# Rotating hot-air brush: product brief

**Who and why**
- For people who dry and shape towel-dried, shoulder-length hair at home with one hand.
- A corded styler: warm air leaves through a round bristle barrel, which turns by power to wind up the strand.

**Use**
- Off, cool, low and high. Air on the hair no hotter than 120 °C.
- Barrel 35 to 45 mm across without bristles. It turns both ways at 20 to 60 rpm on every setting.
- It winds a strand held back with 5 N. If hair snags, it never pulls with more than 30 N.
- Turning is controlled by the thumb, with at most 5 N.
- The brush head comes off for cleaning and for later heads, with a press of at most 10 N.
- Lint is cleaned out without tools.
- The cord never winds up, however often the handle is turned.
- It reduces static in the hair.

**Limits**
- Length with cord protection: 450 mm. Handle: 62 mm thick at most.
- Mass with cord and one head: 650 g.
- Grip no hotter than 60 °C.

**Loads**
- 50 N on the side of the barrel, anywhere, without damage.
- 60 N pull on the cord.

**Power and safety**
- 230 V, 900 to 1,100 W, double insulated, to IEC 60335-2-23.
- Plug CEE 7/17: 4.8 mm pins, 19 mm apart.
- Safe with the intake blocked or the fan stopped. Bathroom air, no splash rating.

**Business**
- 200,000 a year, mid-priced; cost matters, but so does the feel.
- We are a small-appliance maker with moulding, assembly and test lines. Suppliers offer pressing, turning, die casting, extrusion, springs, motors, heaters, electronics, painting and plating.

The designer's answer:

## What the hair and the hand ask for

I take a 40 mm barrel with bristles reaching 32.5 mm from the axis. A 5 N strand at the bristle tips needs 5 × 0.0325 = 0.16 N m. The 30 N limit at the barrel's surface is 30 × 0.020 = 0.6 N m. The drive must slip between those two.

With an estimated 9 L/s of air, 1,000 W heats it by 1,000 / (9 × 1.2) = 93 K. Air flow therefore matters as much as power.

## Design decisions

**1. The gear motor goes inside the barrel.** The handle already holds heater, fan and intake in line. Adding the 56 mm gear motor there would take the length from 408 to 464 mm, over the limit. A 16 mm planetary motor fits a fixed tube, the support rod, inside the barrel. The price is that it sits in the hot stream and needs its own cooling.

**2. The barrel runs on two bearings far apart.** A bearing only at the neck would be 2.5 mm long. With 50 N at the barrel's front end, 110 mm ahead of it, the couple would be about 2,200 N. So the bristle carrier also runs on the front of the rod, 78 mm further forward, which takes about 71 N. That bends the rod's tube by 71 × 84 = 6,000 N mm, or about 17 MPa just ahead of its fins. Glass-filled PPS breaks at some 190 MPa cold and about half that at 120 °C, so it carries this even with a threefold peak at the fins' roots.

**3. Sloped teeth let go of snagged hair.** A plain friction disc of the same size would need 0.34 / (0.25 × 0.0057) = 240 N of spring load, held for years by a screw in warm plastic. Six face teeth with 30° flanks need only 39 to 45 N. At friction 0.25 the flanks alone give 45 × 5.55 × tan 44° = 240 N mm. With friction at splines and spring ends, I estimate 0.25 to 0.46 N m for friction from 0.15 to 0.35. The coupling slides 0.8 mm forward to slip, then reseats.

**4. The head slides on and clicks.** Pointed splines turn the carrier into line with the coupling. A fixed collar stays with the head, and a key on the rod's nose sets its angle. A sprung latch drops into the collar's window. Its spring has about 1.26 N/mm, so even at the end of its travel it asks 1.26 × 5.7 = 7.2 N.

**5. The fan sits behind the heater, in cool air.** A 41.6 mm impeller runs in a shroud inside the handle. Vanes round its motor take out the swirl. Air then passes the heater, a slotted steel guard with about 475 mm² open, and the carrier's ribs. The barrel's slots and free holes open about 3,200 mm², so they don't throttle it.

**6. Cool air separates heat from hand and motor.**
- The heater's mica sleeve lies 3 mm below the handle's axis. On the axis its top would stand at 14.5 mm, through the switch board at 13.4 mm.
- Windows in the rear bulkhead send unheated air between sleeve and grip.
- Some leaves by a 0.5 mm gap round the sleeve's front. Some enters a duct in the rod's upper fin, passes the gear motor and leaves through a 3 mm gap in the carrier. Whether that keeps the motor's winding below its 130 °C is to be measured on high.

**7. One heater feeds both motors.** A 50 Hz transformer for the 29 W fan motor would weigh about half a kilogram, most of the mass allowance. Instead a 170 ohm dropping coil in the air stream feeds a rectifier and both 24 V motors. On high, the main winding takes 230² / 83 = 637 W and the dropping coil's branch 230 × 206 / 170 = 279 W. A winding of 73 ohm would take 725 W and overheat the air while the barrel turns. Low runs only the main winding through a diode, for 637 / 2 + 279 = 598 W. If the motors shared that half wave, the barrel would turn at only 16 rpm. Cool runs the dropping coil alone.

If the fan's circuit broke, pressing the rocker would put some 230 × 150 / (170 + 150) = 108 V on the gear motor. A thyristor on the rectifier board therefore shorts the supply above 47 V, clear of its normal peaks of about 24 × √2 = 34 V. The Zener diode that trips it and the rectifier's bridge aren't in the model yet.

**8. A crosswise rocker chooses the direction.** Each end presses one changeover switch. At rest both motor leads lie on minus, which brakes the barrel. A 4 N plunger 8.7 mm from the pivot needs 4 × 8.7 / 12 = 2.9 N at the arrow. A separate slider has four positions in 7.5 mm.

**9. The cord turns on slip contacts.** A pin inside a ring, each under a bronze wiper, lets the cord turn without end. A flange on the swivel body takes the pull.

**10. The barrel is a metal sleeve on a plastic carrier.** A 0.6 mm coated aluminium sleeve spreads the heat. Six ribs underneath hold 78 tufts, and the sleeve is pierced over them. Its slots lie midway between the rows of holes, which leaves webs of 2 mm. Slots 3° nearer the tufts would leave 1 mm, which may dent from about 29 N. The welded seam takes the place of three slots.

**11. Two shells form the handle.** The upper one takes all the works, and the lower one is a lid with six screws. Walls are 2.2 mm, in flame-retardant polycarbonate.

## Making 200,000 a year

- **Shells, front ring, fascia, rocker, slider, intake cover:** injection moulded. Slots and wells follow the mould's opening. The intake cover takes four slides for its holes. It and the slider are painted.
- **Carrier:** glass-filled nylon, moulded with four slides on a core, then drilled and tufted. Its 4.8 mm ribs leave 1.5 mm beside each tuft hole.
- **Support rod, rod cover, clutch hub:** glass-filled PPS. The rod needs one slide for latch pocket and screw holes.
- **Coupling, latch, end cap, base ring:** glass-filled nylon, free of slides.
- **Collar, motor housing, swivel body:** glass-filled polyester. The swivel body is moulded round its wired contacts.
- **Impeller:** polycarbonate, with straight blades that leave the mould along the axis.
- **Sleeve, guard, wipers:** stamped. The sleeve is then rolled, welded and coated.
- **Contacts:** brass, the pin headed and the ring cut from tube, both nickel plated.
- **Filter:** cut from foam tube.
- **Springs:** coiled from stainless wire.
- **Boards:** etched, placed and soldered.
- **Cord sleeve:** PVC, moulded over swivel and cord.

**Bought:** both motors, the heater with thermostat, fuse and diode, switches, thyristor, ioniser with its carbon brush, tuft filament, corded plug, screws and clutch washer. The carbon brush sits downstream of heater and guard.

## Order of assembly

1. Screw the fan motor into its housing; add impeller and rectifier board.
2. Screw the gear motor into the rod, fit the ion emitter and bond the rod cover in. Add clutch hub, coupling, spring, washer and screw, then guard and heater.
3. Solder the switch board. Mould swivel body and cord sleeve over the wired contacts.
4. Snap the rocker into the upper shell from outside, then lay the shell on its back. Fit board, wipers, drive unit, fan unit and swivel, with the intake cover and the filter already threaded on the cord. Dress the leads.
5. Close with the lower shell and six screws. Add front ring, latch spring, latch, fascia, slider, filter and intake cover.
6. Stack collar, base ring, sleeve and end cap on the carrier, drive the screw, tuft, and latch the head on.

## Check against the brief

| Target | Verdict |
|---|---|
| 900 to 1,100 W | Met at nominal resistance: 637 + 279 = 916 W. But a winding of 86 ohm would give 615 + 279 = 894 W, a miss. Its supplier must hold it to 85 ohm at most when hot, and the dropping coil to 170 ohm at most |
| Air at most 120 °C | Estimated 118 °C while the barrel turns, because the fan then slows by about 8%. With a 73 ohm winding, 1,004 W would heat the air by 102 K to some 127 °C; 916 W gives 25 + 102 × 916 / 1,004 = 118 °C, but dries more slowly. That is the mean of all the air: if only 3% takes the duct past the heater, the rest reaches 25 + 93 / 0.97 = 121 °C. So the limit isn't shown to be met. Air flow and the hottest outlet are to be measured; above 120 °C the fan must move more air, as the power may fall by only 16 W |
| Off, cool, low, high | Off, low and high met; cool air is still about 25 K above the room, as the dropping coil stays on, and the buyer has yet to say whether that is cool enough |
| Barrel 35 to 45 mm | Met: 40 mm |
| 20 to 60 rpm, both ways | Met: about 27 rpm on every setting, as the motors get the full wave on low too |
| Winds against 5 N, pulls at most 30 N | Slip estimated at 7.7 N at the bristle tips and 23 N at the barrel; to be tested |
| Thumb control at most 5 N | Met: 2.9 N at the arrows |
| Head release at most 10 N | Met: 7.2 N at most |
| Lint cleaned without tools | Met: the cover comes off with a quarter turn |
| Cord never winds up | Met: the swivel has no stop |
| Less static | To be tested |
| Length 450 mm, thickness 62 mm | Met: 408 mm and 56.3 mm |
| Mass 650 g | Estimated 558 g; to be weighed |
| Grip at most 60 °C | Estimated 50 °C; to be tested |
| 50 N anywhere on the barrel | The weakest places are the webs between holes and slots. As 1 mm may dent from about 29 N, their 2 mm should take 2 × 29 = 58 N; to be tested |
| Cord pull 60 N | The swivel holds: 60 / 10.8 mm² = 5.6 MPa at the ferrule's shoulder, where glass-filled polyester bears over 100 MPa; the ferrule's grip on the cord is to be tested |
| Safe with blocked air or stopped fan | Thermostat (105 °C) and fuse (142 °C) fitted; trip points to be tested |
| Double insulation, IEC 60335-2-23 | To be tested |
| Bathroom air | Not shown; insulation and slip contacts are to be tested in damp air |
| Plug CEE 7/17 | Met: bought to that standard, with 4.8 mm pins 19 mm apart |
| Mid-priced | Not costed |

Two more weak spots remain. With its grease gone, the clutch can briefly load the gear motor above its rated 0.4 N m. Either its supplier allows 0.46 N m, or the clutch spring must be 15% weaker: it would then slip at 0.21 to 0.39 N m, still above the strand's 0.16 N m. If the fan's circuit breaks and the thyristor shorts the supply, the dropping coil takes 230² / 170 = 311 W in still air, so the thermostat must be tested on that alone. The thyristor's 47 V must also be tested with the intake blocked, as the fan then runs faster and its voltage rises.

design.py (build123d, millimetres) builds the pieces and their assembly, and ends with product, the parts list, where each made piece names the folder of its shop programs. Its other words: bodies: what moves as one, the first standing still; joins: how the copies of a body hold; joints: a tree, each at 0 in the pose drawn; holds_by: the pair that keeps a setting, or hand, or load; stops: copies that meet at the end of a range; followers: pushed along until they touch; springs: their two ends; cables: drawn only; order: each copy with the way it comes from, and how far; show: about six seconds of the product at work; stands: false if it is held, hung or bolted down; bends: pressed aside as the other moves; yearly: how many are made in a year; spec: the ratings, loads, sizes and flows of such a product. Part 1 of 3:

FILE: design.py
"""Rotating hot-air brush, 230 V 916 W.

The pieces share one frame: z along the axis from the tip, y up through the controls, x across.
Names that end in _Z are stations on that axis, names that end in _Y are heights over it.
"""
from functools import cache
from math import asin, cos, degrees, radians, sin, tan

from build123d import *
from build123d.topology import SkipClean


AXIS_HEIGHT = 33
PLAY = 0.2  # between mouldings that move
DRAFT = 0.6
SLOPE = tan(radians(DRAFT))
GLUE = 0.08  # film in a bonded seat

# Barrel
BARREL_R, SHEET = 20, 0.6
SLEEVE_Z, BASE_Z, COLLAR_Z = 7, 110, 115.6
BARREL_MID_Z = (SLEEVE_Z + BASE_Z) / 2
ROWS, TUFTS, TUFT_PITCH = 6, 13, 7.3
TUFT_ZS = [BARREL_MID_Z + (k - TUFTS // 2) * TUFT_PITCH for k in range(TUFTS)]
HOLE_D, SLOT_L, SLOT_W, SLOT_PITCH, SLOT_ANGLE = 3.2, 27, 3, 31.4, 15
TUFT_R, TUFT_ROOT_R, TUFT_D = 32.5, 14.1, 1.8
SEAM_ANGLE, NOTCH_W, NOTCH_L = 315, 3, 2  # seam and key notch
SPIGOT_R = BARREL_R - SHEET - 0.15
CAP_WALL, CAP_SEAT_Z, CAP_BOSS_Z, CAP_END_Z = 2, 4.2, 6, 10.5
BASE_R, BASE_SPIGOT = 21.3, 2.2

# Carrier
RIB_R, RIB_BORE_R, RIB_W, RIB_Z = 18.1, 12, 4.8, 11
SOCKET_Z, SOCKET_END_Z, HUB_Z, HUB_END_Z = 17, 31.5, 34.5, 52
HUB_R, HUB_BORE_R, FUNNEL_Z = 11.6, 9.95, 44
NECK_Z, NECK_BORE_R, SHOULDER_Z = 108, 16.7, 113
JOURNAL_R, FLANGE_R, FLANGE_Z, CARRIER_END_Z = 18.7, 19.7, 118.3, 120

# Collar and front ring
COLLAR_R, COLLAR_END_R, COLLAR_END_Z, COLLAR_BORE_R = 21.5, 22.7, 135.3, 19.95
RING_Z, RING_R, RING_SEAT_R = 135.6, 22.6, 21
RING_BARB, BAND_BARB, BARB_L, BARB_W = 0.55, 0.7, 1.3, 9

# Support rod
SKIRT_Z, ROD_Z, ROD_END_Z, ROD_R, ROD_BORE_R, ROD_WALL, BRIDGE_W = 33.5, 40, 134.6, 9.7, 8.5, 2, 10.4
NOSE_Z, NOSE_R, NOSE_BORE_R = 120.6, 19.65, 18.15
NOSE_FLANGE_Z, NOSE_FLANGE_R, NOSE_END_Z = 141.2, 20.7, 146.6
FIN_Z, FIN_T, EAR_X, EAR_T = 123.5, 2.7, 15.2, 2.1
KEY_Z, KEY_W, KEY_R = 129, 3, 21.4
DUCT_W, DUCT_WALL, DUCT_FLOOR_Y, EMITTER_Y, EMITTER_D = 4.8, 1.5, 10.7, 15, 2.4
COVER_L, COVER_SPIGOT, COVER_R = 9.8, 4, 10.3

# Latch
LATCH_Z, LATCH_FRONT_Z, LATCH_REAR_Z, LATCH_W, LATCH_PLAY = 129.8, 124.8, 133.2, 6.8, 0.15
LATCH_FLOOR_R, LATCH_TRAVEL, LATCH_SEAT_R, LATCH_CATCH_R, LATCH_TOP_R = 10.7, 2.7, 19.8, 21.3, 22.5
LATCH_RAMP_R, LATCH_RAMP = 19.2, 30
LATCH_FOOT_R = LATCH_FLOOR_R + LATCH_TRAVEL
LEG_W, LEG_T, LEG_BARB, LEG_BARB_R = 2.2, 0.8, 0.5, 14.4
LATCH_SPRING = dict(wire=0.45, outer=3.6, active_coils=9, free_length=12.1, fitted_length=LATCH_SEAT_R - LATCH_FLOOR_R)

# Gear motor, 16 mm planetary, and slip clutch
GEAR_Z = ROD_Z + ROD_WALL
GEAR_D, GEAR_BOX, GEAR_CAN, GEAR_BOSS, GEAR_SCREW_X, GEAR_TAG_X = 16, 26, 30, 7, 5.75, 5.3
GEAR_SHAFT, GEAR_SHAFT_L, GEAR_FLAT, GEAR_FLAT_L = 4, 12, 3.5, 8
CLUTCH_Z, CLUTCH_R, CLUTCH_T, SPINDLE_D, SPINDLE_L, SPINDLE_PILOT_D = 35.5, 7.6, 2.5, 6.8, 13.5, 2.45
TEETH, TOOTH_H, TOOTH_W, TOOTH_R, TOOTH_L, TOOTH_FLANK = 6, 0.8, 3.4, 3.9, 1.8, 30
COUPLING_L, SPLINE_R, SPLINE_W, SPLINE_POINT = 16, 9.5, 4, 3
WASHER_D, WASHER_T = 9, 0.8
CLUTCH_SPRING = dict(wire=1.2, outer=9.6, active_coils=4, free_length=16.1, fitted_length=SPINDLE_L - CLUTCH_T)

# Handle
SHELL_Z, BAND_Z, INTAKE_Z = 139, 304, 309
NECK_R, TAIL_R = 22.8, 27.8
BELLY = [(SHELL_Z, 0), (257, -1.4), (270, -0.6), (277, 0.7), (290, 0.9), (BAND_Z, 0.7)]  # the underside, out from the cone
WALL, WEB, ROOM_END_Z, LAP_Z = 2.2, 1.2, 302.6, 157.5
BAND_SEAT_R, BAND_BORE_R, BAND_GAP_X, INLET_R = 26.1, 24.3, 21.4, 16
CAGE_Z, CAGE_END_Z, CAGE_R, CAGE_WALL = 310.4, 351.5, 21, 2
CAGE_SLOT_ZS, CAGE_SLOT_W, CAGE_SLOT_Y = [312.6 + 5 * k for k in range(4)], 3.4, 6.5
CHAMBER_Z, BARRIER_X, BARRIER_H = 330.8, 16.9, 3.5  # walls round the swivel's contacts
BOSS_R, END_Z = 10, 362
NECK_SCREW_X, NECK_SCREW_Z, SHELL_SCREW_Y = 18.4, 153, -2.5
NECK_SCREWS = [(-NECK_SCREW_X, NECK_SCREW_Z), (NECK_SCREW_X, NECK_SCREW_Z)]
GRIP_SCREWS, CAGE_SCREWS = [(-17, 236), (17, 236)], [(-12, 335.9), (12, 343.5)]  # x, z
SHELL_SCREWS = NECK_SCREWS + GRIP_SCREWS + CAGE_SCREWS
PILOT_D, CLEAR_D, POST_D, WELL_D = 1.95, 2.4, 4.5, 4.6  # for 2.2 mm tapping screws
BIG_PILOT_D = 2.35  # for 2.9 mm tapping screws
LEAD_D, THIN_LEAD_D = 2.1, 1.3  # silicone leads of 0.5 and 0.14 mm2
LEAD_X, LEAD_Y, CAGE_LEAD_X = 23.65, 4.2, 15.7  # the mains leads beside the fan and in the cage

# Fascia and slider
FASCIA_Z, FASCIA_T, FASCIA_CORNER, FASCIA_HALF = 172.5, 1.6, 10, 14
FASCIA_FLARE = [(286, 17.9), (294, 19.5), (300, 22.8), (303, 26), (BAND_Z, 29)]  # z, x
TAB_W, TAB_L = 6, 3
SLIDER_Z, SLIDER_L, SLIDER_W, SLIDER_CORNER, SLIDER_TOP_Y, SLIDER_TRAVEL = 198, 24.5, 15.6, 6, 27, 7.5
TRACK_Z, TRACK_DEPTH = SLIDER_Z - SLIDER_TRAVEL / 2, 0.4
DISH_R, DISH_DEPTH, DISH_OFFSET = 15, 1.2, 7.2
STEM, STEM_PLAY, LEVER = 6, 0.4, 3
RAIL_X, RAIL_Y, HOOK_X, HOOK_T, HOOK_BARB = 3.9, 20.4, 3.8, 1.15, 0.45

# Rocker
ROCKER_Z, ROCKER_L, ROCKER_TOP_L, ROCKER_W, ROCKER_TOP_Y, ROCKER_ARCH = 156, 37, 35, 10.6, 25.2, 68
SADDLE = [(0, 1.4, 6, 9), (10, 1.6, 6, 9), (20, 2.4, 6, 9.3), (30, 3.4, 5.8, 9.6), (40, 3.2, 5.5, 9.6), (50, 2.2, 4.6, 9.2), (60, 0.5, 2.6, 7.6),
          (70, -0.25, 1, 5)]  # angle from the top, height, half widths of crest and foot
ARROW_X, ROCKER_WALL = 12, 1.4
LEDGE_Y, SKIRT_Y, PIVOT_Y, BEARING_W, TRUNNION_D, TRUNNION_L, PUSHER_X, PUSHER_D = 14.6, 16.1, 17.5, 7.4, 3.2, 0.8, 8.3, 2.4
ROCK = degrees(asin((SKIRT_Y - LEDGE_Y) / (ROCKER_L / 2)))  # the skirt lands on the shell's ledge

# Circuit
VOLTS, WINDING_OHMS, DROPPER_OHMS, FAN_OHMS, GEAR_OHMS = 230, 83, 170, 20, 150

# Switch board
BOARD_Y, BOARD_T, BOARD_W, BOARD_Z, BOARD_END_Z = 13.4, 1, 29, 150.9, 225.6
BOARD_TOP_Y = BOARD_Y + BOARD_T
BOARD_SCREWS = [(x, z) for z in (164.5, 208) for x in (-8, 8)]
MICRO_X, MICRO_SIZE, MICRO_PITCH, PLUNGER_OFFSET, PLUNGER_D, PLUNGER_H = 7.2, (12.8, 5.8, 6.5), 5.08, 1.5, 1.6, 7.4
PLUNGER_TRAVEL = PLUNGER_H - MICRO_SIZE[2]
SWITCH_SIZE, SWITCH_PINS, LEVER_H = (22, 11, 5), [(7, -4.3), (-7, -4.3), (7, 4.3), (-7, 4.3)], 9
IONISER_Z, IONISER_SIZE, IONISER_PINS = 218, (14, 12, 6), [(-4.5, 0), (4.5, 0)]
PADS = {"live": (-11, 202), "low": (-11, 185), "heat": (11, 202), "fan": (11, 185), "neutral": (11, 221), "plus": (11.5, 175.5),
        "minus": (-11.5, 175.5), "right": (12.3, 162.6), "left": (-12.3, 162.6)}  # x, z

# Heater
HEATER_Y, HEATER_Z, HEATER_END_Z, HEATER_R, MICA = -3, 145, 228, 14.5, 0.5
HEATER_TAIL_Z, HEATER_TAIL_R, BLEED = 240.5, 11, 0.5  # cool air runs along the sleeve and leaves by this gap round its front end
COIL_R, WINDING, DROPPER = 11, (154, 14, 3.5, 1), (207, 3, 4, 2)  # start, turns, pitch, thickness
TERMINALS = {"in": (270, 238), "out": (180, 231.5), "low": (180, 238), "neutral": (0, 238), "heat": (0, 231.5), "fan": (90, 231.5), "drop": (90, 238)}  # angle, z
TERMINAL_R, CUTOUT_R, CUTOUT_Z, DIODE_Z, STAND_OFF = 8, 4.5, 195, 235, 1.2
GUARD_T, GUARD_SLOTS, GUARD_WEB, GUARD_RIM, GUARD_CORNER = 0.4, 6, 0.7, 0.9, 0.5
GUARD_Z = HEATER_Z - GUARD_T

# Fan, with a size 385 motor
FAN_Z, FAN_D, FAN_BODY, FAN_CAP, FAN_BOSS, FAN_BEARING = 286, 27.7, 37.8, 5.5, 10, 2.5
FAN_SHAFT, FAN_SHAFT_L, FAN_SCREW_X, FAN_TAG_X, FAN_TAG = 2.3, 12, 8, 9.1, (0.4, 2.8, 5)
CUP_L, CUP_R, CUP_WALL, SHROUD_L, SHROUD_R, SHROUD_BORE_R = 14, 15.6, 2, 30, 22.45, 21.15
SHROUD_Z = FAN_Z - CUP_L
VANES, VANE_T, VANE_PATH = 7, 1.3, [(2.5, -CUP_L), (1.2, -7.5), (-2.5, -1.5)]  # their leading edges face the fan's swirl
IMPELLER_Z, IMPELLER_R, IMPELLER_H, BLADES, BLADE_T = 289.2, 20.8, 12, 9, 1.4
RECTIFIER_D, RECTIFIER_T, RECTIFIER_PAD_Y, TAG_SLOT, THYRISTOR_SIZE = 26, 1.2, 10, (0.8, 3.4), (6.6, 6.1, 2.3)
RECTIFIER_Z = FAN_Z - FAN_BODY - FAN_BEARING

# Intake cover
INTAKE_R, INTAKE_SEAM_Z, GROOVE, CONE_Z, INTAKE_END_Z, CONE_R = 28, 349, 0.25, 352, 360.7, 20
SECTORS, SECTOR_ROWS, ROW_ANGLE, INTAKE_TURN = 4, 12, 7.2, 28  # four slides: oval holes and a wider land where they meet
VENT_Z, VENT_PITCH, VENT_DS = 311.3, 3.2, [1.6] * 5 + [1.8] * 3 + [2.1] * 4
LOUVRES, LOUVRE_W, LOUVRE_RS, LOUVRE_TWIST = 40, 1.4, (26.1, 19.8), 10.5
INTAKE_BORE_R, LOCK_Z, LUG_Z, LUG_R, LUG_W, LOCK_TURN = 26.85, 357.3, 359, 13, 5, 90
TONGUE, BUMP_ANGLE, BUMP_H = (8, 55), 18.5, 0.9  # degrees from the locked lug
FILTER_R, FILTER_T, FILTER_L = CAGE_R - 0.5, 3, 40  # stretched over the cage

# Swivel and cord
CORD_SLEEVE_Z, CORD_SLEEVE_R = END_Z + 0.3, 7.4
CORD_SLEEVE_L, CORD_END_Z, CORD_D, CORE_D, FERRULE = 46, 364, 6.4, 2.3, (7.4, 3)
SWIVEL_Z, SWIVEL_R, CONTACT_D, CONTACT_L, CONTACT_WALL = 340.5, 5, 8, 10.5, 0.5
CONTACT_TRACK, CONTACT_EYE, CONTACT_EYE_D = 7, 8.8, 1.4  # lengths from the contact ring's front edge
SWIVEL_NOSE, SWIVEL_NOSE_R, SWIVEL_L, SWIVEL_BEAD = 3, 3, 31.5, 0.6
SWIVEL_FLANGE, SWIVEL_FLANGE_R, SWIVEL_FLANGE_T = 16.9, 7, 1.9
PIN_TIP, PIN_D, PIN_END, PIN_CUP = 8.5, 2.5, 16.5, (3, 1.5, 4)  # the cup's outside, bore and depth
CORES = {"brown": [(2.9, CONTACT_L), (2.9, PIN_END + 1), (1.2, CORD_END_Z - SWIVEL_Z)], "blue": [(0, PIN_END), (0, PIN_END + 1), (-1.2, CORD_END_Z - SWIVEL_Z)]}  # y, z
WIPER_T, WIPER_W, WIPER_X, WIPER_TAG, WIPER_EYE, WIPER_PRELOAD = 0.3, 5.6, 11, 3.6, 1.3, 0.5
WIPERS = [(-WIPER_X, CONTACT_D / 2 - WIPER_PRELOAD, SWIVEL_Z + 3), (WIPER_X, PIN_D / 2 - WIPER_PRELOAD, SWIVEL_Z - 5.4)]
PLUG_D, PLUG_L, PLUG_PIN_D, PLUG_PIN_L, PLUG_PITCH = 38.5, 62, 4.8, 19, 19  # CEE 7/17

PLUG_AT = (470, 130, PLUG_D / 2)

UP = (Align.CENTER, Align.CENTER, Align.MIN)
DOWN = (Align.CENTER, Align.CENTER, Align.MAX)


def turned(*points):
    """A solid of revolution about z through the points (r, z)."""
    with BuildPart() as part:
        with BuildSketch(Plane.XZ):
            Polygon(*points, align=None)
        revolve(axis=Axis.Z)
    return part.part


def core(*points):
    """The same, filled to the axis."""
    return turned((0, points[0][1]), *points, (0, points[-1][1]))


def level(y, x=0, z=0):
    """A plane that faces up; its own x runs along the axis."""
    return Plane((x, y, z), x_dir=(0, 0, 1), z_dir=(0, 1, 0))


def lengthwise(y, z):
    """The plane of symmetry; its own x runs along the axis."""
    return Plane((0, y, z), x_dir=(0, 0, 1), z_dir=(-1, 0, 0))


def radial(angle, r, z):
    """A plane that faces outward; its own x runs along the axis."""
    c, s = cos(radians(angle)), sin(radians(angle))
    return Plane((r * c, r * s, z), x_dir=(0, 0, 1), z_dir=(c, s, 0))


def post(x, z, y0, y1, d, draft=DRAFT):
    """An upright boss or hole, d across at y0, that widens toward y1."""
    rise = abs(y1 - y0) * tan(radians(draft))
    return level(y0, x, z) * core((d / 2, 0), (d / 2 + rise, y1 - y0))


def block(x, z, y0, y1, long, wide, draft=DRAFT):
    """An upright wall or opening, long along the axis and wide across it at y0, that grows toward y1."""
    with BuildPart() as prism:
        with BuildSketch(level(y0, x, z)):
            Rectangle(long, wide)
        extrude(amount=y1 - y0, taper=-draft)
    return prism.part


def handle_r(z):
    return NECK_R + (TAIL_R - NECK_R) * (z - SHELL_Z) / (BAND_Z - SHELL_Z)


def cone(inset, z0=SHELL_Z, z1=BAND_Z):
    return core((handle_r(z0) - inset, z0), (handle_r(z1) - inset, z1))


def skin(inset):
    """What lies outside the handle's cone, less the inset."""
    return turned((handle_r(SHELL_Z) - inset, SHELL_Z), (40, SHELL_Z), (40, INTAKE_Z), (handle_r(INTAKE_Z) - inset, INTAKE_Z))


# ---------------------------------------------------------------- brush

def make_end_cap():
    bore = SPIGOT_R - 1.6
    with BuildPart() as cap:
        add(core((17.3, 0), (BARREL_R - 0.1, 2), (BARREL_R, SLEEVE_Z), (SPIGOT_R, SLEEVE_Z), (SPIGOT_R - 0.05, CAP_END_Z)))
        fillet([e for e in cap.edges().filter_by(GeomType.CIRCLE) if e.center().Z < 3], 1.5)
        add(turned((4.8, CAP_WALL), (bore - 1.2, CAP_WALL), (bore - 0.1, CAP_WALL + 1), (bore, CAP_END_Z), (4.6, CAP_END_Z), (4.6, CAP_BOSS_Z)), mode=Mode.SUBTRACT)
        add(core((5, CAP_BOSS_Z), (5, CAP_END_Z)), mode=Mode.SUBTRACT)
        add(core((3.2, 0), (3.1, CAP_SEAT_Z), (1.55, CAP_SEAT_Z), (1.55, CAP_BOSS_Z)), mode=Mode.SUBTRACT)  # screw seat
        with BuildSketch(Plane.XY.offset(CAP_WALL - 0.5)):  # fork over one rib
            with Locations((15.1, RIB_W / 2 + 0.85), (15.1, -RIB_W / 2 - 0.85)):
                Rectangle(5.6, 1.6)
        extrude(amount=RIB_Z + 1, taper=DRAFT)
        with Locations(radial(SEAM_ANGLE, SPIGOT_R - 0.5, SLEEVE_Z + NOTCH_L / 2 - 0.1)):  # key for the sleeve
            Box(NOTCH_L, NOTCH_W - PLAY, 1, align=UP)
    return cap.part


def barrel_openings():
    """Angle, station, length and width of the sleeve's holes and slots; the seam takes the place of three slots."""
    pitch = 360 / ROWS
    rows = [k * pitch for k in range(ROWS)]
    return ([(a, z, HOLE_D, HOLE_D) for a in rows for z in TUFT_ZS]
            + [(a + pitch / 2, z + TUFT_PITCH / 2, HOLE_D, HOLE_D) for a in rows for z in TUFT_ZS]
            + [(a + side * SLOT_ANGLE, BARREL_MID_Z + k * SLOT_PITCH, SLOT_L, SLOT_W) for a in rows for side in (-1, 1) for k in (-1, 0, 1)
               if a + side * SLOT_ANGLE != SEAM_ANGLE])


def make_barrel_sleeve():
    inside = BARREL_R - SHEET
    with BuildPart() as sleeve:
        add(Rot(0, 0, SEAM_ANGLE) * turned((inside, SLEEVE_Z), (BARREL_R, SLEEVE_Z), (BARREL_R, BASE_Z), (inside, BASE_Z)))
        add([radial(a, inside - 1, z) * punch(long, w) for a, z, long, w in barrel_openings()], mode=Mode.SUBTRACT)
        with Locations(radial(SEAM_ANGLE, inside, SLEEVE_Z)):
            Box(2 * NOTCH_L, NOTCH_W, 3, mode=Mode.SUBTRACT)
    return sleeve.part


@cache
def punch(long, wide):
    with BuildPart() as tool:
        with BuildSketch():
            SlotOverall(long, wide) if long > wide else Circle(wide / 2)
        extrude(amount=3)
    return tool.part


def carrier_bore():
    """A funnel leads the rod from the ribs into the hub."""
    return core((HUB_BORE_R - 0.2, SOCKET_Z), (HUB_BORE_R + 0.1, FUNNEL_Z), (RIB_BORE_R - 0.55, HUB_END_Z), (RIB_BORE_R, NECK_Z - 4),
                (NECK_BORE_R, NECK_Z), (NECK_BORE_R + 0.12, FLANGE_Z - 1), (NOSE_BORE_R, CARRIER_END_Z))


def splines(*rows):
    """One land or groove between each two ribs, lofted through rows (z, inner radius, width)."""
    with BuildPart() as spline:
        for z, r, wide in rows:
            with BuildSketch(Plane.XY.offset(z)):
                Polygon((r, -wide / 2), (HUB_R - 1, -wide / 2), (HUB_R - 1, wide / 2), (r, wide / 2), align=None)
        loft(ruled=True)
    return [Rot(0, 0, (k + 0.5) * 360 / ROWS) * spline.part for k in range(ROWS)]

def make_carrier(drilled=True):
    """Six ribs join the coupling's socket, the hub that runs on the rod, and the neck. The motor's cooling air leaves between socket and hub."""
    land, foot = CLUTCH_R + PLAY, RIB_W / 2 + 0.1
    with BuildPart() as rib:
        with BuildSketch(Plane.XY.offset(RIB_Z)):
            Polygon((HUB_BORE_R - 1, -foot), (RIB_R, -RIB_W / 2), (RIB_R, RIB_W / 2), (HUB_BORE_R - 1, foot), align=None)
            Circle(RIB_R - 0.05, mode=Mode.INTERSECT)
        extrude(amount=NECK_Z - RIB_Z)
        add(core((HUB_R - 1, RIB_Z), (HUB_R - 1, SOCKET_Z)), mode=Mode.SUBTRACT)
        if drilled:
            with Locations(*[radial(0, TUFT_ROOT_R, z) for z in TUFT_ZS]):
                add(turned((0, -0.3 * TUFT_D), (TUFT_D / 2, 0), (TUFT_D / 2, 5), (0, 5)), mode=Mode.SUBTRACT)
    with BuildPart() as carrier:
        add(core((3, CAP_BOSS_Z), (3.1, SOCKET_Z - 2), (HUB_R - 1.7, SOCKET_Z - 2), (HUB_R - 1.6, RIB_Z), (HUB_R, RIB_Z), (HUB_R, SOCKET_END_Z - 0.2), (HUB_R - 2, SOCKET_END_Z)))
        add(core((HUB_R - 2, HUB_Z), (HUB_R, HUB_Z + 0.2), (HUB_R, FUNNEL_Z), (RIB_BORE_R + 0.5, HUB_END_Z - 0.05), (HUB_R - 1, HUB_END_Z)))
        add(core((RIB_R, NECK_Z), (RIB_R, SHOULDER_Z), (JOURNAL_R, SHOULDER_Z), (JOURNAL_R, FLANGE_Z), (FLANGE_R, FLANGE_Z), (FLANGE_R, CARRIER_END_Z)))
        with PolarLocations(0, ROWS):
            add(rib.part)
        add(carrier_bore(), mode=Mode.SUBTRACT)
        add(splines((SOCKET_Z, land, SPLINE_W), (SOCKET_END_Z - SPLINE_POINT - 0.2, land + 0.13, SPLINE_W - 0.25), (SOCKET_END_Z - 0.2, land + 0.2, 0.4)))
        add(core((BIG_PILOT_D / 2, CAP_BOSS_Z), (BIG_PILOT_D / 2 - 0.08, SOCKET_Z - 1.5)), mode=Mode.SUBTRACT)
    return carrier.part


def make_tuft():
    """A bundle of filaments, drawn as seven strands"""
    held, bound = RIB_R - TUFT_ROOT_R, BARREL_R + 1 - TUFT_ROOT_R
    strand = TUFT_R - TUFT_ROOT_R - bound + 0.3
    with BuildPart() as tuft:
        add(core((TUFT_D / 2 + 0.025, 0), (TUFT_D / 2 + 0.025, held), (1.35, bound)))
        with Locations((0, 0, bound - 0.3)):
            Cylinder(0.4, strand, align=UP)
            with PolarLocations(0.87, 6):
                Cylinder(0.4, strand, align=UP, rotation=(0, 2.2, 0))
    return tuft.part


def make_base_ring():
    end = COLLAR_Z - 2 * PLAY
    with BuildPart() as ring:
        add(turned((RIB_R + 0.16, BASE_Z - BASE_SPIGOT), (SPIGOT_R, BASE_Z - BASE_SPIGOT), (SPIGOT_R, BASE_Z), (BARREL_R + 0.1, BASE_Z),
                   (BASE_R, end), (JOURNAL_R + 0.15, end), (JOURNAL_R + 0.1, SHOULDER_Z), (RIB_R + 0.1, SHOULDER_Z)))
    return ring.part


def latch_window():
    """Its rear edge lies against the latch, and it flares into a dish for the fingertip."""
    with BuildPart() as window:
        for r, gap in ((NOSE_BORE_R, PLAY), (LATCH_CATCH_R, PLAY + 0.04), (COLLAR_END_R, PLAY + 1.3), (45, PLAY + 1.55)):
            with BuildSketch(level(-r, 0, (LATCH_FRONT_Z + LATCH_REAR_Z) / 2 - PLAY)):
                RectangleRounded(LATCH_REAR_Z - LATCH_FRONT_Z + 2 * gap, LATCH_W + 2 * gap, 1 + gap)
        loft(ruled=True)
    return window.part


def key(r, *rows):
    """The key on top of the nose, or its way: out to r, through rows (z, half width)."""
    with BuildPart() as part:
        with BuildSketch(level(NOSE_BORE_R + 0.5)):
            Polygon(*[(z, -x) for z, x in rows], *rows[::-1], align=None)
        extrude(amount=4)
        add(core((r, KEY_Z - 1), (r + 0.15, NOSE_FLANGE_Z + 1)), mode=Mode.INTERSECT)
    return part.part


def make_collar():
    lip, end = FLANGE_Z - PLAY, COLLAR_END_Z
    with BuildPart() as collar:
        with BuildSketch(Plane.XZ):
            with BuildLine():
                ThreePointArc((COLLAR_R, COLLAR_Z), (22.25, (COLLAR_Z + end) / 2), (COLLAR_END_R, end))
                Polyline((COLLAR_END_R, end), (COLLAR_BORE_R + 0.6, end), (COLLAR_BORE_R + 0.15, end - 0.6), (COLLAR_BORE_R - 0.05, lip),
                         (JOURNAL_R + PLAY, lip), (JOURNAL_R + PLAY, COLLAR_Z), (COLLAR_R, COLLAR_Z))
            make_face()
        revolve(axis=Axis.Z)
        add(key(KEY_R + 0.05, (KEY_Z - 0.5, KEY_W / 2 + 0.15), (end - 2.5, KEY_W / 2 + PLAY), (end, KEY_W / 2 + 3)), mode=Mode.SUBTRACT)  # funnelled keyway
        add(latch_window(), mode=Mode.SUBTRACT)
    return collar.part


# ---------------------------------------------------------------- drive

def rod_bore_r(z):
    return ROD_BORE_R + (z - GEAR_Z) * SLOPE


def nose_seat():
    """The outside of the nose, on which the shells close without play."""
    return core((NOSE_R - 0.4, NOSE_Z), (NOSE_R, NOSE_Z + 1), (NOSE_R + 0.22, NOSE_FLANGE_Z), (NOSE_FLANGE_R, NOSE_FLANGE_Z), (NOSE_FLANGE_R - 0.06, NOSE_END_Z))


def barb_windows():
    """The latch's barbs run in these."""
    with BuildPart() as windows:
        with BuildSketch(Plane.XY.offset(FIN_Z)):
            with Locations(*[(s * (LATCH_W / 2 + 1.7), -(LATCH_FLOOR_R + LEG_BARB_R) / 2) for s in (-1, 1)]):
                Rectangle(3.8, LEG_BARB_R - LATCH_FLOOR_R + 0.16)
        extrude(amount=LATCH_Z + LEG_W / 2 + 0.4 - FIN_Z, taper=DRAFT)
    return windows.part


def make_support_rod():
    thickest = ROD_R + (FIN_Z - ROD_Z) * SLOPE
    fin_r = (ROD_R + NOSE_R) / 2 - 0.6
    with BuildPart() as throat:
        with BuildSketch(Plane.XY.offset(ROD_END_Z)):
            Circle(COVER_R + 0.1)
        with BuildSketch(Plane.XY.offset(GUARD_Z)):
            with Locations((0, HEATER_Y)):
                Circle(HEATER_R - GUARD_RIM)
        loft()
    with BuildPart() as rod:
        add(nose_seat())
        add(core((NOSE_BORE_R + 0.05, NOSE_Z), (NOSE_BORE_R, FIN_Z), (NOSE_BORE_R + 0.25, NOSE_END_Z)), mode=Mode.SUBTRACT)
        add(core((ROD_R - 0.3, SKIRT_Z), (ROD_R - 0.06, SKIRT_Z + 0.6), (thickest, FIN_Z), (thickest - 0.12, ROD_END_Z)))
        with BuildSketch(Plane.XY.offset(FIN_Z)):  # four fins; the upper one is a duct
            for angle, thick in ((0, FIN_T), (90, DUCT_W + 2 * DUCT_WALL), (180, FIN_T), (270, 1.8)):
                with PolarLocations(fin_r, 1, angle):
                    Rectangle(10, thick)
        extrude(amount=NOSE_END_Z - FIN_Z, taper=DRAFT)
        with BuildSketch(Plane.XY.offset(FIN_Z)):  # the latch's housing
            with Locations((0, -fin_r)):
                Rectangle(LATCH_W + 3, 10.4)
            Circle(NOSE_BORE_R + 1, mode=Mode.INTERSECT)
        extrude(amount=ROD_END_Z - FIN_Z, taper=DRAFT)
        with BuildSketch(Plane.XY.offset(NOSE_END_Z)):  # ears under the neck screws
            with GridLocations(EAR_X + NOSE_FLANGE_R - 0.1, 0, 2, 1):
                Rectangle(NOSE_FLANGE_R - 0.1 - EAR_X, EAR_T + 0.1)
        extrude(amount=NECK_SCREW_Z + 3 - NOSE_END_Z, taper=DRAFT)
        add([post(x, z, -EAR_T, EAR_T, CLEAR_D - 0.1, 0) for x, z in NECK_SCREWS], mode=Mode.SUBTRACT)
        add(key(KEY_R - 0.1, (KEY_Z, 0.5), (KEY_Z + 1.3, KEY_W / 2 - 0.05), (NOSE_FLANGE_Z, KEY_W / 2 + 0.07)))
        add([throat.part, Pos(0, HEATER_Y) * core((HEATER_R + 0.05, GUARD_Z), (HEATER_R + 0.1, NOSE_END_Z))], mode=Mode.SUBTRACT)  # seat of guard and heater
        with BuildSketch(Plane.XY.offset(FIN_Z + DUCT_WALL)):  # it leads cool air and the leads into the rod
            with Locations((0, NOSE_BORE_R - 0.2)):
                Rectangle(DUCT_W, 10, align=(Align.CENTER, Align.MAX))
        extrude(amount=NOSE_END_Z - FIN_Z, taper=-DRAFT, mode=Mode.SUBTRACT)
        with Locations((0, EMITTER_Y, FIN_Z)):
            Cylinder(EMITTER_D / 2, DUCT_WALL, align=UP, mode=Mode.SUBTRACT)
        add([latch_pocket(), barb_windows()], mode=Mode.SUBTRACT)
        add(core((ROD_BORE_R + 0.07, SKIRT_Z), (ROD_BORE_R, ROD_Z)), mode=Mode.SUBTRACT)  # the skirt keeps fingers off the motor's screws
        add(core((ROD_BORE_R, GEAR_Z), (rod_bore_r(ROD_END_Z), ROD_END_Z)), mode=Mode.SUBTRACT)
        with BuildSketch(Plane.XY.offset(ROD_Z)):  # the motor is screwed to a bridge, and the air passes on both sides
            Circle(ROD_BORE_R)
            Rectangle(2 * ROD_R, BRIDGE_W, mode=Mode.SUBTRACT)
            Circle(GEAR_BOSS / 2 + 0.05)
            with GridLocations(2 * GEAR_SCREW_X, 0, 2, 1):
                Circle(1.1)
        extrude(amount=ROD_WALL, mode=Mode.SUBTRACT)
    return rod.part


def make_rod_cover():
    seat = rod_bore_r(ROD_END_Z) - GLUE
    with BuildPart() as cover:
        add(core((seat - 0.3, -COVER_SPIGOT), (seat - 0.035, 0.5 - COVER_SPIGOT), (seat, 0), (COVER_R, 0), (COVER_R, 1), (1.2, COVER_L)))
        with BuildSketch():  # the duct's floor, on a rib
            with Locations((0, DUCT_FLOOR_Y)):
                Rectangle(DUCT_W + 0.1, 1.6)
                Rectangle(1.4, DUCT_FLOOR_Y, align=(Align.CENTER, Align.MAX))
        extrude(amount=COVER_L, taper=DRAFT)
        add(core((seat - 1.3, -COVER_SPIGOT), (seat - 1.4, 1.3), (0.6, COVER_L - 1.7)), mode=Mode.SUBTRACT)
    return cover.part


def latch_prism(r0, r1, gap, taper):
    with BuildPart() as prism:
        with BuildSketch(level(-r0, 0, (LATCH_FRONT_Z + LATCH_REAR_Z) / 2)):
            RectangleRounded(LATCH_REAR_Z - LATCH_FRONT_Z + 2 * gap, LATCH_W + 2 * gap, 1 + gap)
        extrude(amount=r0 - r1, taper=taper)
    return prism.part


def latch_pocket():
    return latch_prism(LATCH_FLOOR_R, 40, LATCH_PLAY - 0.05, -DRAFT)


def latch_room():
    """Room for the spring, and the slits that free the two legs."""
    long = LATCH_SPRING["outer"] + 0.6
    with BuildPart() as room:
        with BuildSketch(level(-LATCH_SEAT_R, 0, LATCH_Z)):
            Rectangle(long, LATCH_W - 2 * LEG_T - 0.15)
            with GridLocations((long + LEG_W) / 2, 0, 2, 1):
                Rectangle((long - LEG_W) / 2, 2 * LATCH_W)
        extrude(amount=LATCH_SEAT_R - LATCH_FLOOR_R, taper=-DRAFT)
    return room.part


def make_latch():
    """The collar rides up the ramp and drops behind the square rear face; pressed past that, the latch lets it ride up the rear slope."""
    crest, half = LATCH_FRONT_Z + (LATCH_TOP_R - LATCH_RAMP_R) / tan(radians(LATCH_RAMP)), LATCH_W / 2
    with BuildPart() as latch:
        add(latch_prism(LATCH_FOOT_R, LATCH_TOP_R + 1, 0, DRAFT))
        add(core((LATCH_RAMP_R, LATCH_FRONT_Z - 1), (LATCH_RAMP_R, LATCH_FRONT_Z), (LATCH_TOP_R, crest), (LATCH_TOP_R, LATCH_REAR_Z - 1.7), (LATCH_CATCH_R, LATCH_REAR_Z),
                 (LATCH_CATCH_R, LATCH_REAR_Z + 1)), mode=Mode.INTERSECT)
        with BuildSketch(Plane.XY.offset(LATCH_Z)):  # barbs abreast of the spring, so that it can't tip the latch
            Polygon((-half, -LATCH_FOOT_R), (-half - LEG_BARB, 0.2 - LEG_BARB_R), (-half - LEG_BARB, -LEG_BARB_R), (half + LEG_BARB, -LEG_BARB_R),
                    (half + LEG_BARB, 0.2 - LEG_BARB_R), (half, -LATCH_FOOT_R), align=None)
        extrude(amount=LEG_W / 2 + 0.2, both=True)
        add(latch_room(), mode=Mode.SUBTRACT)
        add(post(0, LATCH_Z, 1.5 - LATCH_SEAT_R, -LATCH_SEAT_R, 2.2))
    return latch.part


def make_spring(spring):
    r, long = spring["outer"] / 2, spring["fitted_length"]
    return turned((r - spring["wire"], 0), (r, 0), (r, long), (r - spring["wire"], long))


def teeth(gap=0):
    """Face teeth with sloped flanks, standing toward -z."""
    half, high = TOOTH_W / 2 + gap, TOOTH_H + gap
    tip = half - high / tan(radians(TOOTH_FLANK))
    with BuildPart() as ring:
        with BuildSketch(*[radial(k * 360 / TEETH, TOOTH_R - 8 * gap, 0) for k in range(TEETH)]):
            Polygon((0, -half), (0, half), (-high, tip), (-high, -tip), align=None)
        extrude(amount=TOOTH_L + 16 * gap)
    return ring.part


def shaft_section(over=0):
    with BuildSketch() as section:
        Circle(GEAR_SHAFT / 2 + over)
        with Locations((GEAR_FLAT + over, 0)):
            Rectangle(GEAR_SHAFT, GEAR_SHAFT, mode=Mode.SUBTRACT)
    return section.sketch


def make_clutch_hub():
    with BuildPart() as hub:
        add(core((SPINDLE_D / 2 - SPINDLE_L * SLOPE, -SPINDLE_L), (SPINDLE_D / 2, 0), (CLUTCH_R, 0), (CLUTCH_R, CLUTCH_T - PLAY)))
        add(teeth())
        with BuildSketch(Plane.XY.offset(CLUTCH_T)):
            add(shaft_section(GLUE / 2))
        extrude(amount=-GEAR_FLAT_L, mode=Mode.SUBTRACT)
        add(core((SPINDLE_PILOT_D / 2, -SPINDLE_L), (SPINDLE_PILOT_D / 2, 6.4 - SPINDLE_L)), mode=Mode.SUBTRACT)
    return hub.part


def make_coupling():
    """Its splines lie well outside the teeth, so that they slide under the slip torque; their points turn the brush into line."""
    pocket, back, groove, tip = CLUTCH_SPRING["outer"] / 2 + PLAY, -CLUTCH_T - PLAY, SPLINE_W + 0.3, SPLINE_R - 1
    with BuildPart() as coupling:
        add(core((tip, -COUPLING_L), (SPLINE_R - 0.12, 1.5 - COUPLING_L), (SPLINE_R, back), (CLUTCH_R, back), (CLUTCH_R - 0.03, 0)))
        add(splines((-COUPLING_L, CLUTCH_R - 0.5, tip - 0.4), (SPLINE_POINT - COUPLING_L, CLUTCH_R - 0.05, groove + 0.2), (back, CLUTCH_R + 0.05, groove)), mode=Mode.SUBTRACT)
        add(core((pocket + 0.13, -COUPLING_L), (pocket, -CLUTCH_T), (SPINDLE_D / 2 + 0.15, -CLUTCH_T), (SPINDLE_D / 2 + 0.15, 0)), mode=Mode.SUBTRACT)
        add(teeth(0.1), mode=Mode.SUBTRACT)
    return coupling.part


def make_gear_motor():
    with BuildPart() as motor:
        add(core((GEAR_BOSS / 2, -ROD_WALL), (GEAR_BOSS / 2, 0), (GEAR_D / 2, 0), (GEAR_D / 2, GEAR_BOX), (GEAR_D / 2 - 0.2, GEAR_BOX), (GEAR_D / 2 - 0.2, GEAR_BOX + GEAR_CAN)))
        Cylinder(GEAR_SHAFT / 2 + 0.05, 8, mode=Mode.SUBTRACT)
        with Locations((-GEAR_SCREW_X, 0), (GEAR_SCREW_X, 0)):
            Cylinder(1, 4, align=UP, mode=Mode.SUBTRACT)
        with Locations((-GEAR_TAG_X, 0, GEAR_BOX + GEAR_CAN), (GEAR_TAG_X, 0, GEAR_BOX + GEAR_CAN)):
            Box(0.4, 2, 4, align=UP)
    return motor.part


def make_gear_shaft():
    with BuildPart() as shaft:
        add(core((GEAR_SHAFT / 2, GEAR_FLAT_L - GEAR_SHAFT_L), (GEAR_SHAFT / 2, 4)))
        with BuildSketch(Plane.XY.offset(-GEAR_SHAFT_L)):
            add(shaft_section())
        extrude(amount=GEAR_FLAT_L)
    return shaft.part


# ---------------------------------------------------------------- handle

def belly(z):
    (z0, a), (z1, b) = next(pair for pair in zip(BELLY, BELLY[1:]) if z <= pair[1][0] + 1e-6)
    return a + (b - a) * (z - z0) / (z1 - z0)


@cache
def hull(side, inset=0, z0=SHELL_Z, z1=BAND_Z):
    """The upper (1) or lower (-1) half of the handle, solid."""
    if side > 0:
        return cone(inset, z0, z1).split(level(0))
    sections = []
    for z in [z0 + (z1 - z0) * k / 22 for k in range(23)]:
        rs = {a: handle_r(z) - inset + belly(z) * sin(radians(2 * min(a, 180 - a, 45))) ** 2 for a in range(0, 181, 18)}
        points = [Vector(r * cos(radians(a)), -r * sin(radians(a)), z) for a, r in rs.items()]
        sections.append(Wire([Edge.make_spline(points), Edge.make_line(points[-1], points[0])]))
    return Solid.make_loft(sections)


def in_wall(side):
    """Ribs and bosses end on this, inside the wall."""
    return hull(side, WALL - 0.3, SHELL_Z + 1, ROOM_END_Z + 0.7)


def bulkhead(side, z, r, y=0):
    """A thin cross rib with a round opening, its middle at y."""
    with BuildPart() as rib:
        add(block(0, z, 0, 30 * side, WEB, 60))
        with BuildSketch(Plane.XY.offset(z)):
            with Locations((0, y)):
                Circle(r)
            if y * side > 0:  # it opens toward the rim
                Polygon((-r, y), (r, y), (r + 0.1, 0), (-r - 0.1, 0), align=None)
        extrude(amount=3, both=True, mode=Mode.SUBTRACT)
    return rib.part


def notch(x, z, long, wide, high):
    """A drafted opening in a rib, from the rim up (or down) to high."""
    return block(x, z, 0, high, long, wide, -DRAFT)


def cage_slots(side):
    """The inner guard's slots, on both sides of a spine"""
    return [block(s * (CAGE_R / 2 + 1.2), z, side * CAGE_SLOT_Y, side * (CAGE_R + 1), CAGE_SLOT_W, CAGE_R) for s in (-1, 1) for z in CAGE_SLOT_ZS]

def make_half_shell(side):
    """What both shells have: front spigot, bulkheads, fan inlet, intake cage and swivel socket."""
    cage_bore, bearing, stop = CAGE_R - CAGE_WALL, SWIVEL_R + PLAY, WEB / 2 + 0.25
    thrust, front, rear = SWIVEL_Z + SWIVEL_FLANGE + SWIVEL_FLANGE_T + PLAY, NOSE_END_Z + stop, HEATER_END_Z - 1.1
    with BuildPart() as ends:
        add(core((RING_SEAT_R, RING_Z + 0.1), (RING_SEAT_R, SHELL_Z + 1)))
        add(core((BAND_SEAT_R, BAND_Z - 1), (BAND_SEAT_R, CAGE_Z - 0.5), (CAGE_R, CAGE_Z), (CAGE_R - 0.4, CAGE_END_Z), (BOSS_R, CAGE_END_Z + 0.7),
                 (BOSS_R, END_Z - 0.8), (BOSS_R - 0.7, END_Z - 0.15), (bearing, END_Z)))
        with Locations((0, 0, LUG_Z)):  # twist lock
            Box(LUG_W, 2 * LUG_R, INTAKE_END_Z - LUG_Z - PLAY, align=UP)
        split(bisect_by=level(0), keep=Keep.TOP if side > 0 else Keep.BOTTOM)
    with BuildPart() as ribs:
        add([bulkhead(side, front, HEATER_R + BLEED, HEATER_Y), bulkhead(side, rear, HEATER_R + 0.1, HEATER_Y)])
        add([bulkhead(side, SHROUD_Z - stop, SHROUD_BORE_R), bulkhead(side, SHROUD_Z + SHROUD_L + stop, INLET_R)])
        add([bulkhead(side, SHROUD_Z + z, SHROUD_R + z * SLOPE + 0.05) for z in (3.5, SHROUD_L - 4)])
        add([notch(s * 17, front, 3, 7.4, side * (EAR_T / 2 + 0.15)) for s in (-1, 1)], mode=Mode.SUBTRACT)  # for the rod's ears
        if side > 0:  # cool air and leads pass over the board and into the rod's duct
            add([notch(x, rear, 3, 7, BOARD_Y) for x in (-11.5, 11.5)] + [notch(0, front, 3, DUCT_W + 0.6, NOSE_BORE_R - 1)], mode=Mode.SUBTRACT)
        else:  # cool air sweeps the underside of the grip
            add([notch(x, rear, 3, 8.5, -30) for x in (-7, 7)], mode=Mode.SUBTRACT)
        add(in_wall(side), mode=Mode.INTERSECT)
    with BuildPart() as chamber:  # a wall shuts the contacts off from the slots, and a post steadies the swivel between them
        add(block(0, SWIVEL_Z - SWIVEL_NOSE / 2, 0, CAGE_R * side, 1.6, 10))
        add(core((SWIVEL_NOSE_R + 0.15, CAGE_Z), (SWIVEL_NOSE_R + 0.15, SWIVEL_Z)), mode=Mode.SUBTRACT)
        add(block(0, CHAMBER_Z, 0, CAGE_R * side, WEB, 2 * CAGE_R))
        if side > 0:
            add([notch(s * CAGE_LEAD_X, CHAMBER_Z, 3, LEAD_D + 0.3, LEAD_Y + LEAD_D) for s in (-1, 1)], mode=Mode.SUBTRACT)
        add(cage(), mode=Mode.INTERSECT)
    with BuildPart() as shell:
        add(hull(side))
        add(turned((BAND_SEAT_R - 1, BAND_Z + 0.05), (30, BAND_Z - 0.25), (30, BAND_Z + 1)), mode=Mode.SUBTRACT)  # draft on the rear shoulder
        add(ends.part)
        add([nose_seat(), hull(side, WALL, NOSE_END_Z - 0.5, ROOM_END_Z)], mode=Mode.SUBTRACT)
        add(ribs.part)
        add(core((INLET_R + 0.5, ROOM_END_Z - 2), (INLET_R + 0.5, BAND_Z - 0.2), (BAND_BORE_R, BAND_Z + 0.5), (BAND_BORE_R, CAGE_Z - 2.2), (cage_bore, CAGE_Z - 1.8),
                 (cage_bore - 0.4, CAGE_END_Z - 2), (bearing, CAGE_END_Z - 1.3), (bearing, CAGE_END_Z + 0.8), (SWIVEL_FLANGE_R + 1.2, CAGE_END_Z + 1), (SWIVEL_FLANGE_R + 0.6, thrust - 0.1),
                 (bearing, thrust), (bearing, END_Z)), mode=Mode.SUBTRACT)
        add(cage_slots(side), mode=Mode.SUBTRACT)
        add([chamber.part, barb(RING_SEAT_R, RING_BARB, RING_Z + 0.1, 1, side)])
    return shell.part


def barb(r, high, z, way, side):
    """A catch for a ring that is pushed on toward way."""
    with BuildPart() as catch:
        add(turned((r - 0.5, z), (r, z), (r + high, z + way * (BARB_L - 0.3)), (r + high, z + way * BARB_L), (r - 0.5, z + way * BARB_L)))
        with Locations((0, side * r, z)):
            Box(BARB_W, 10, 10, mode=Mode.INTERSECT)
    return catch.part


def lap(inner, outer, high, z0, z1):
    """Strips along both edges of a shell, between two insets from its outside."""
    with BuildPart() as strips:
        with BuildSketch(level(0)):
            Polygon((z0, handle_r(z0) - inner), (z1, handle_r(z1) - inner), (z1, handle_r(z1) - outer), (z0, handle_r(z0) - outer), align=None)
            mirror(about=Plane.XZ)
        extrude(amount=high)
    return strips.part


def fascia_plan(*gaps):
    """The fascia's outline as an upright prism, with a gap round it at its foot and at its top."""
    with BuildPart() as prism:
        for y, gap in zip((0, 30), gaps):
            front, half = FASCIA_Z - gap, FASCIA_HALF + gap
            flare = [(z - gap, x + gap) for z, x in FASCIA_FLARE]
            with BuildSketch(level(y)):
                with BuildLine():
                    nose = Line((front, 0), (front, half - FASCIA_CORNER))
                    corner = TangentArc(nose @ 1, (front + FASCIA_CORNER, half), tangent=(0, 1))
                    edge = Line(corner @ 1, flare[0])
                    Spline(*flare, tangents=[edge % 1, (0.1, 1)])
                    Polyline(flare[-1], (INTAKE_Z, flare[-1][1]), (INTAKE_Z, 0))
                    mirror(about=Plane.XZ)
                make_face()
        loft(ruled=True)
    return prism.part


def arch(top, radius=ROCKER_ARCH):
    """The rocker's crown: a cylinder along the axis that reaches up to top."""
    return Pos(0, top - radius, ROCKER_Z) * Rot(0, 0, -90) * core((radius, -20), (radius, 20))


def stadiums(rows):
    """A loft through crosswise stadiums (y, length, width) at the rocker's station."""
    with BuildPart() as body:
        for y, long, wide in rows:
            with BuildSketch(level(y, 0, ROCKER_Z)):
                SlotOverall(long, wide, rotation=90)
        loft()
    return body.part


def saddle():
    """The swelling round the rocker, blended into the handle."""
    sections = []
    for angle, high, crest, foot in [(-a, *rest) for a, *rest in SADDLE[:0:-1]] + SADDLE:
        with BuildLine() as line:
            Spline((-foot, -0.3), (-crest, high), tangents=[(1, 0), (1, 0)])
            Line((-crest, high), (crest, high))
            Spline((crest, high), (foot, -0.3), tangents=[(1, 0), (1, 0)])
            Polyline((foot, -0.3), (foot, -1), (-foot, -1), (-foot, -0.3))
        sections.append(Rot(0, 0, angle) * lengthwise(handle_r(ROCKER_Z), ROCKER_Z).location * line.wire())
    return Solid.make_loft(sections)


def rocker_opening():
    with BuildPart() as opening:
        with BuildSketch(level(LEDGE_Y, 0, ROCKER_Z)):
            SlotOverall(ROCKER_L + 0.5, ROCKER_W + 0.3, rotation=90)
        extrude(amount=20, taper=-DRAFT)
    return opening.part


def lead_channels():
    """The mains leads lie in these beside the fan, well below the rim, and the motor housing's ribs shut them in."""
    r = LEAD_D / 2 + 0.15
    runs = (SHROUD_Z + SHROUD_L / 2 - 2.5, SHROUD_L + 4.8, 2 * r + 2.3), (SHROUD_Z + SHROUD_L + 1.5, 5, 2 * r)  # through the ribs, and through the inlet's wall
    return [notch(s * (LEAD_X + r - wide / 2), z, long, wide, LEAD_Y + r) for s in (-1, 1) for z, long, wide in runs]


def key_notch():
    """For the rod's key"""
    return notch(0, (RING_Z + NOSE_FLANGE_Z) / 2, NOSE_FLANGE_Z - RING_Z + 0.8, KEY_W + 0.8, KEY_R + PLAY)


def make_upper_shell():
    """It takes all the works and their leads, lying on its back; the lower shell is only a lid."""
    seat, barrier_z, barrier_l = FASCIA_T + 0.1, (CHAMBER_Z + CAGE_END_Z - 3.2) / 2, CAGE_END_Z - 2 - CHAMBER_Z
    with BuildPart() as inside:
        add(hull(1, 1, FASCIA_Z + 0.1, ROOM_END_Z + 0.1))  # the wall thickens under the fascia
        with Locations((0, -1.5, 0)):
            add(cone(WALL - 0.45), mode=Mode.SUBTRACT)
        add([post(x, z, BOARD_TOP_Y, 30, POST_D) for x, z in BOARD_SCREWS] + [post(x, z, 0, 30, POST_D) for x, z in GRIP_SCREWS])
        add([post(x, z, EAR_T / 2, 30, POST_D + 1.2) for x, z in NECK_SCREWS])
        add([block(0, ROCKER_Z, LEDGE_Y, 30, ROCKER_W + 3, BEARING_W), block(0, TRACK_Z, RAIL_Y, 30, STEM + SLIDER_TRAVEL + 2, 2 * RAIL_X + 2.4)])
        add(block(0, HEATER_END_Z + 0.7, HEATER_Y + HEATER_R - 2, 30, 3, 3.8))  # stop for the heater's sleeve, slotted for its frame
        add([Pos(0, HEATER_Y) * core((HEATER_R + 0.1, HEATER_END_Z - 2), (HEATER_R + 0.1, HEATER_END_Z + PLAY)), notch(0, HEATER_END_Z + 1.5, 3, 1.2, HEATER_Y + HEATER_R)], mode=Mode.SUBTRACT)
        add(in_wall(1), mode=Mode.INTERSECT)
    with BuildPart() as contacts:  # each wiper lies between two cheeks, and a barrier laps the seam beside it
        add([post(x, z, 0, 30, POST_D) for x, z in CAGE_SCREWS] + [block(x, z, y - 0.7, 30, WIPER_W + 2.4, 4) for x, y, z in WIPERS])
        add([notch(x, z, WIPER_W + PLAY, 5, y + WIPER_T) for x, y, z in WIPERS], mode=Mode.SUBTRACT)
        add([block(s * (BARRIER_X + 2), barrier_z, 0, 15, barrier_l, 4) for s in (-1, 1)])
        add(cage(), mode=Mode.INTERSECT)
        add([notch(s * (BARRIER_X + 0.6), barrier_z, barrier_l, 1.2, -BARRIER_H) for s in (-1, 1)])
    with BuildPart() as bearings:  # the rocker lies in two cradles, and its trunnions snap under the shell
        with BuildSketch(Plane.XY.offset(ROCKER_Z)):
            with Locations((0, PIVOT_Y - 2)):
                SlotCenterToCenter(4, TRUNNION_D + PLAY, rotation=90)
        extrude(amount=ROCKER_W / 2 + 1.7, both=True)
        add(rocker_opening())
        add([block(0, ROCKER_Z + s * (ROCKER_W / 2 - 0.7), LEDGE_Y, PIVOT_Y - 0.5, 1.8, BEARING_W, 0) for s in (-1, 1)], mode=Mode.SUBTRACT)
        with Locations((0, PIVOT_Y + 0.05, ROCKER_Z)):
            Cylinder(TRUNNION_D / 2 + 0.08, ROCKER_W + 1)
        with BuildSketch(level(LEDGE_Y, 0, ROCKER_Z)):  # clear of the board
            SlotOverall(BOARD_W + 3, ROCKER_W + 0.2, rotation=90)
        extrude(amount=-4, taper=-DRAFT)
    with BuildPart() as shell:
        add([make_half_shell(1), saddle()])
        add([inside.part, contacts.part])
        add([fascia_plan(0.03, 0.03) & skin(seat), bearings.part, *lead_channels(), key_notch()], mode=Mode.SUBTRACT)
        add(barb(BAND_SEAT_R, BAND_BARB, INTAKE_Z - PLAY, -1, 1))
        with Locations(level(18, 0, FASCIA_Z - 0.1)):  # window for the fascia's tab and the slider
            Box(SLIDER_Z + STEM - FASCIA_Z, 2 * RAIL_X, 10, align=(Align.MIN, Align.CENTER, Align.MIN), mode=Mode.SUBTRACT)
        add(lap(WALL + 0.8, 1.05, 1.4, LAP_Z - 0.5, ROOM_END_Z - 3), mode=Mode.SUBTRACT)
        pilots = [(x, z, BOARD_TOP_Y, 6.1) for x, z in BOARD_SCREWS] + [(x, z, y, 9) for x, y, z in WIPERS]
        pilots += [(x, z, 0, 15 if (x, z) in GRIP_SCREWS else 12.3) for x, z in SHELL_SCREWS]
        add([post(x, z, y, y + deep, PILOT_D, -DRAFT) for x, z, y, deep in pilots], mode=Mode.SUBTRACT)
    return shell.part


def cage():
    return core((CAGE_R - CAGE_WALL / 2, CAGE_Z), (CAGE_R - CAGE_WALL / 2, CAGE_END_Z))


def band_pad(r, x, z0, z1):
    """It fills the gap in the fascia's ring"""
    return core((r, z0), (r, z1)) & block(0, BAND_Z, 0, -30, 20, 2 * x, -DRAFT)
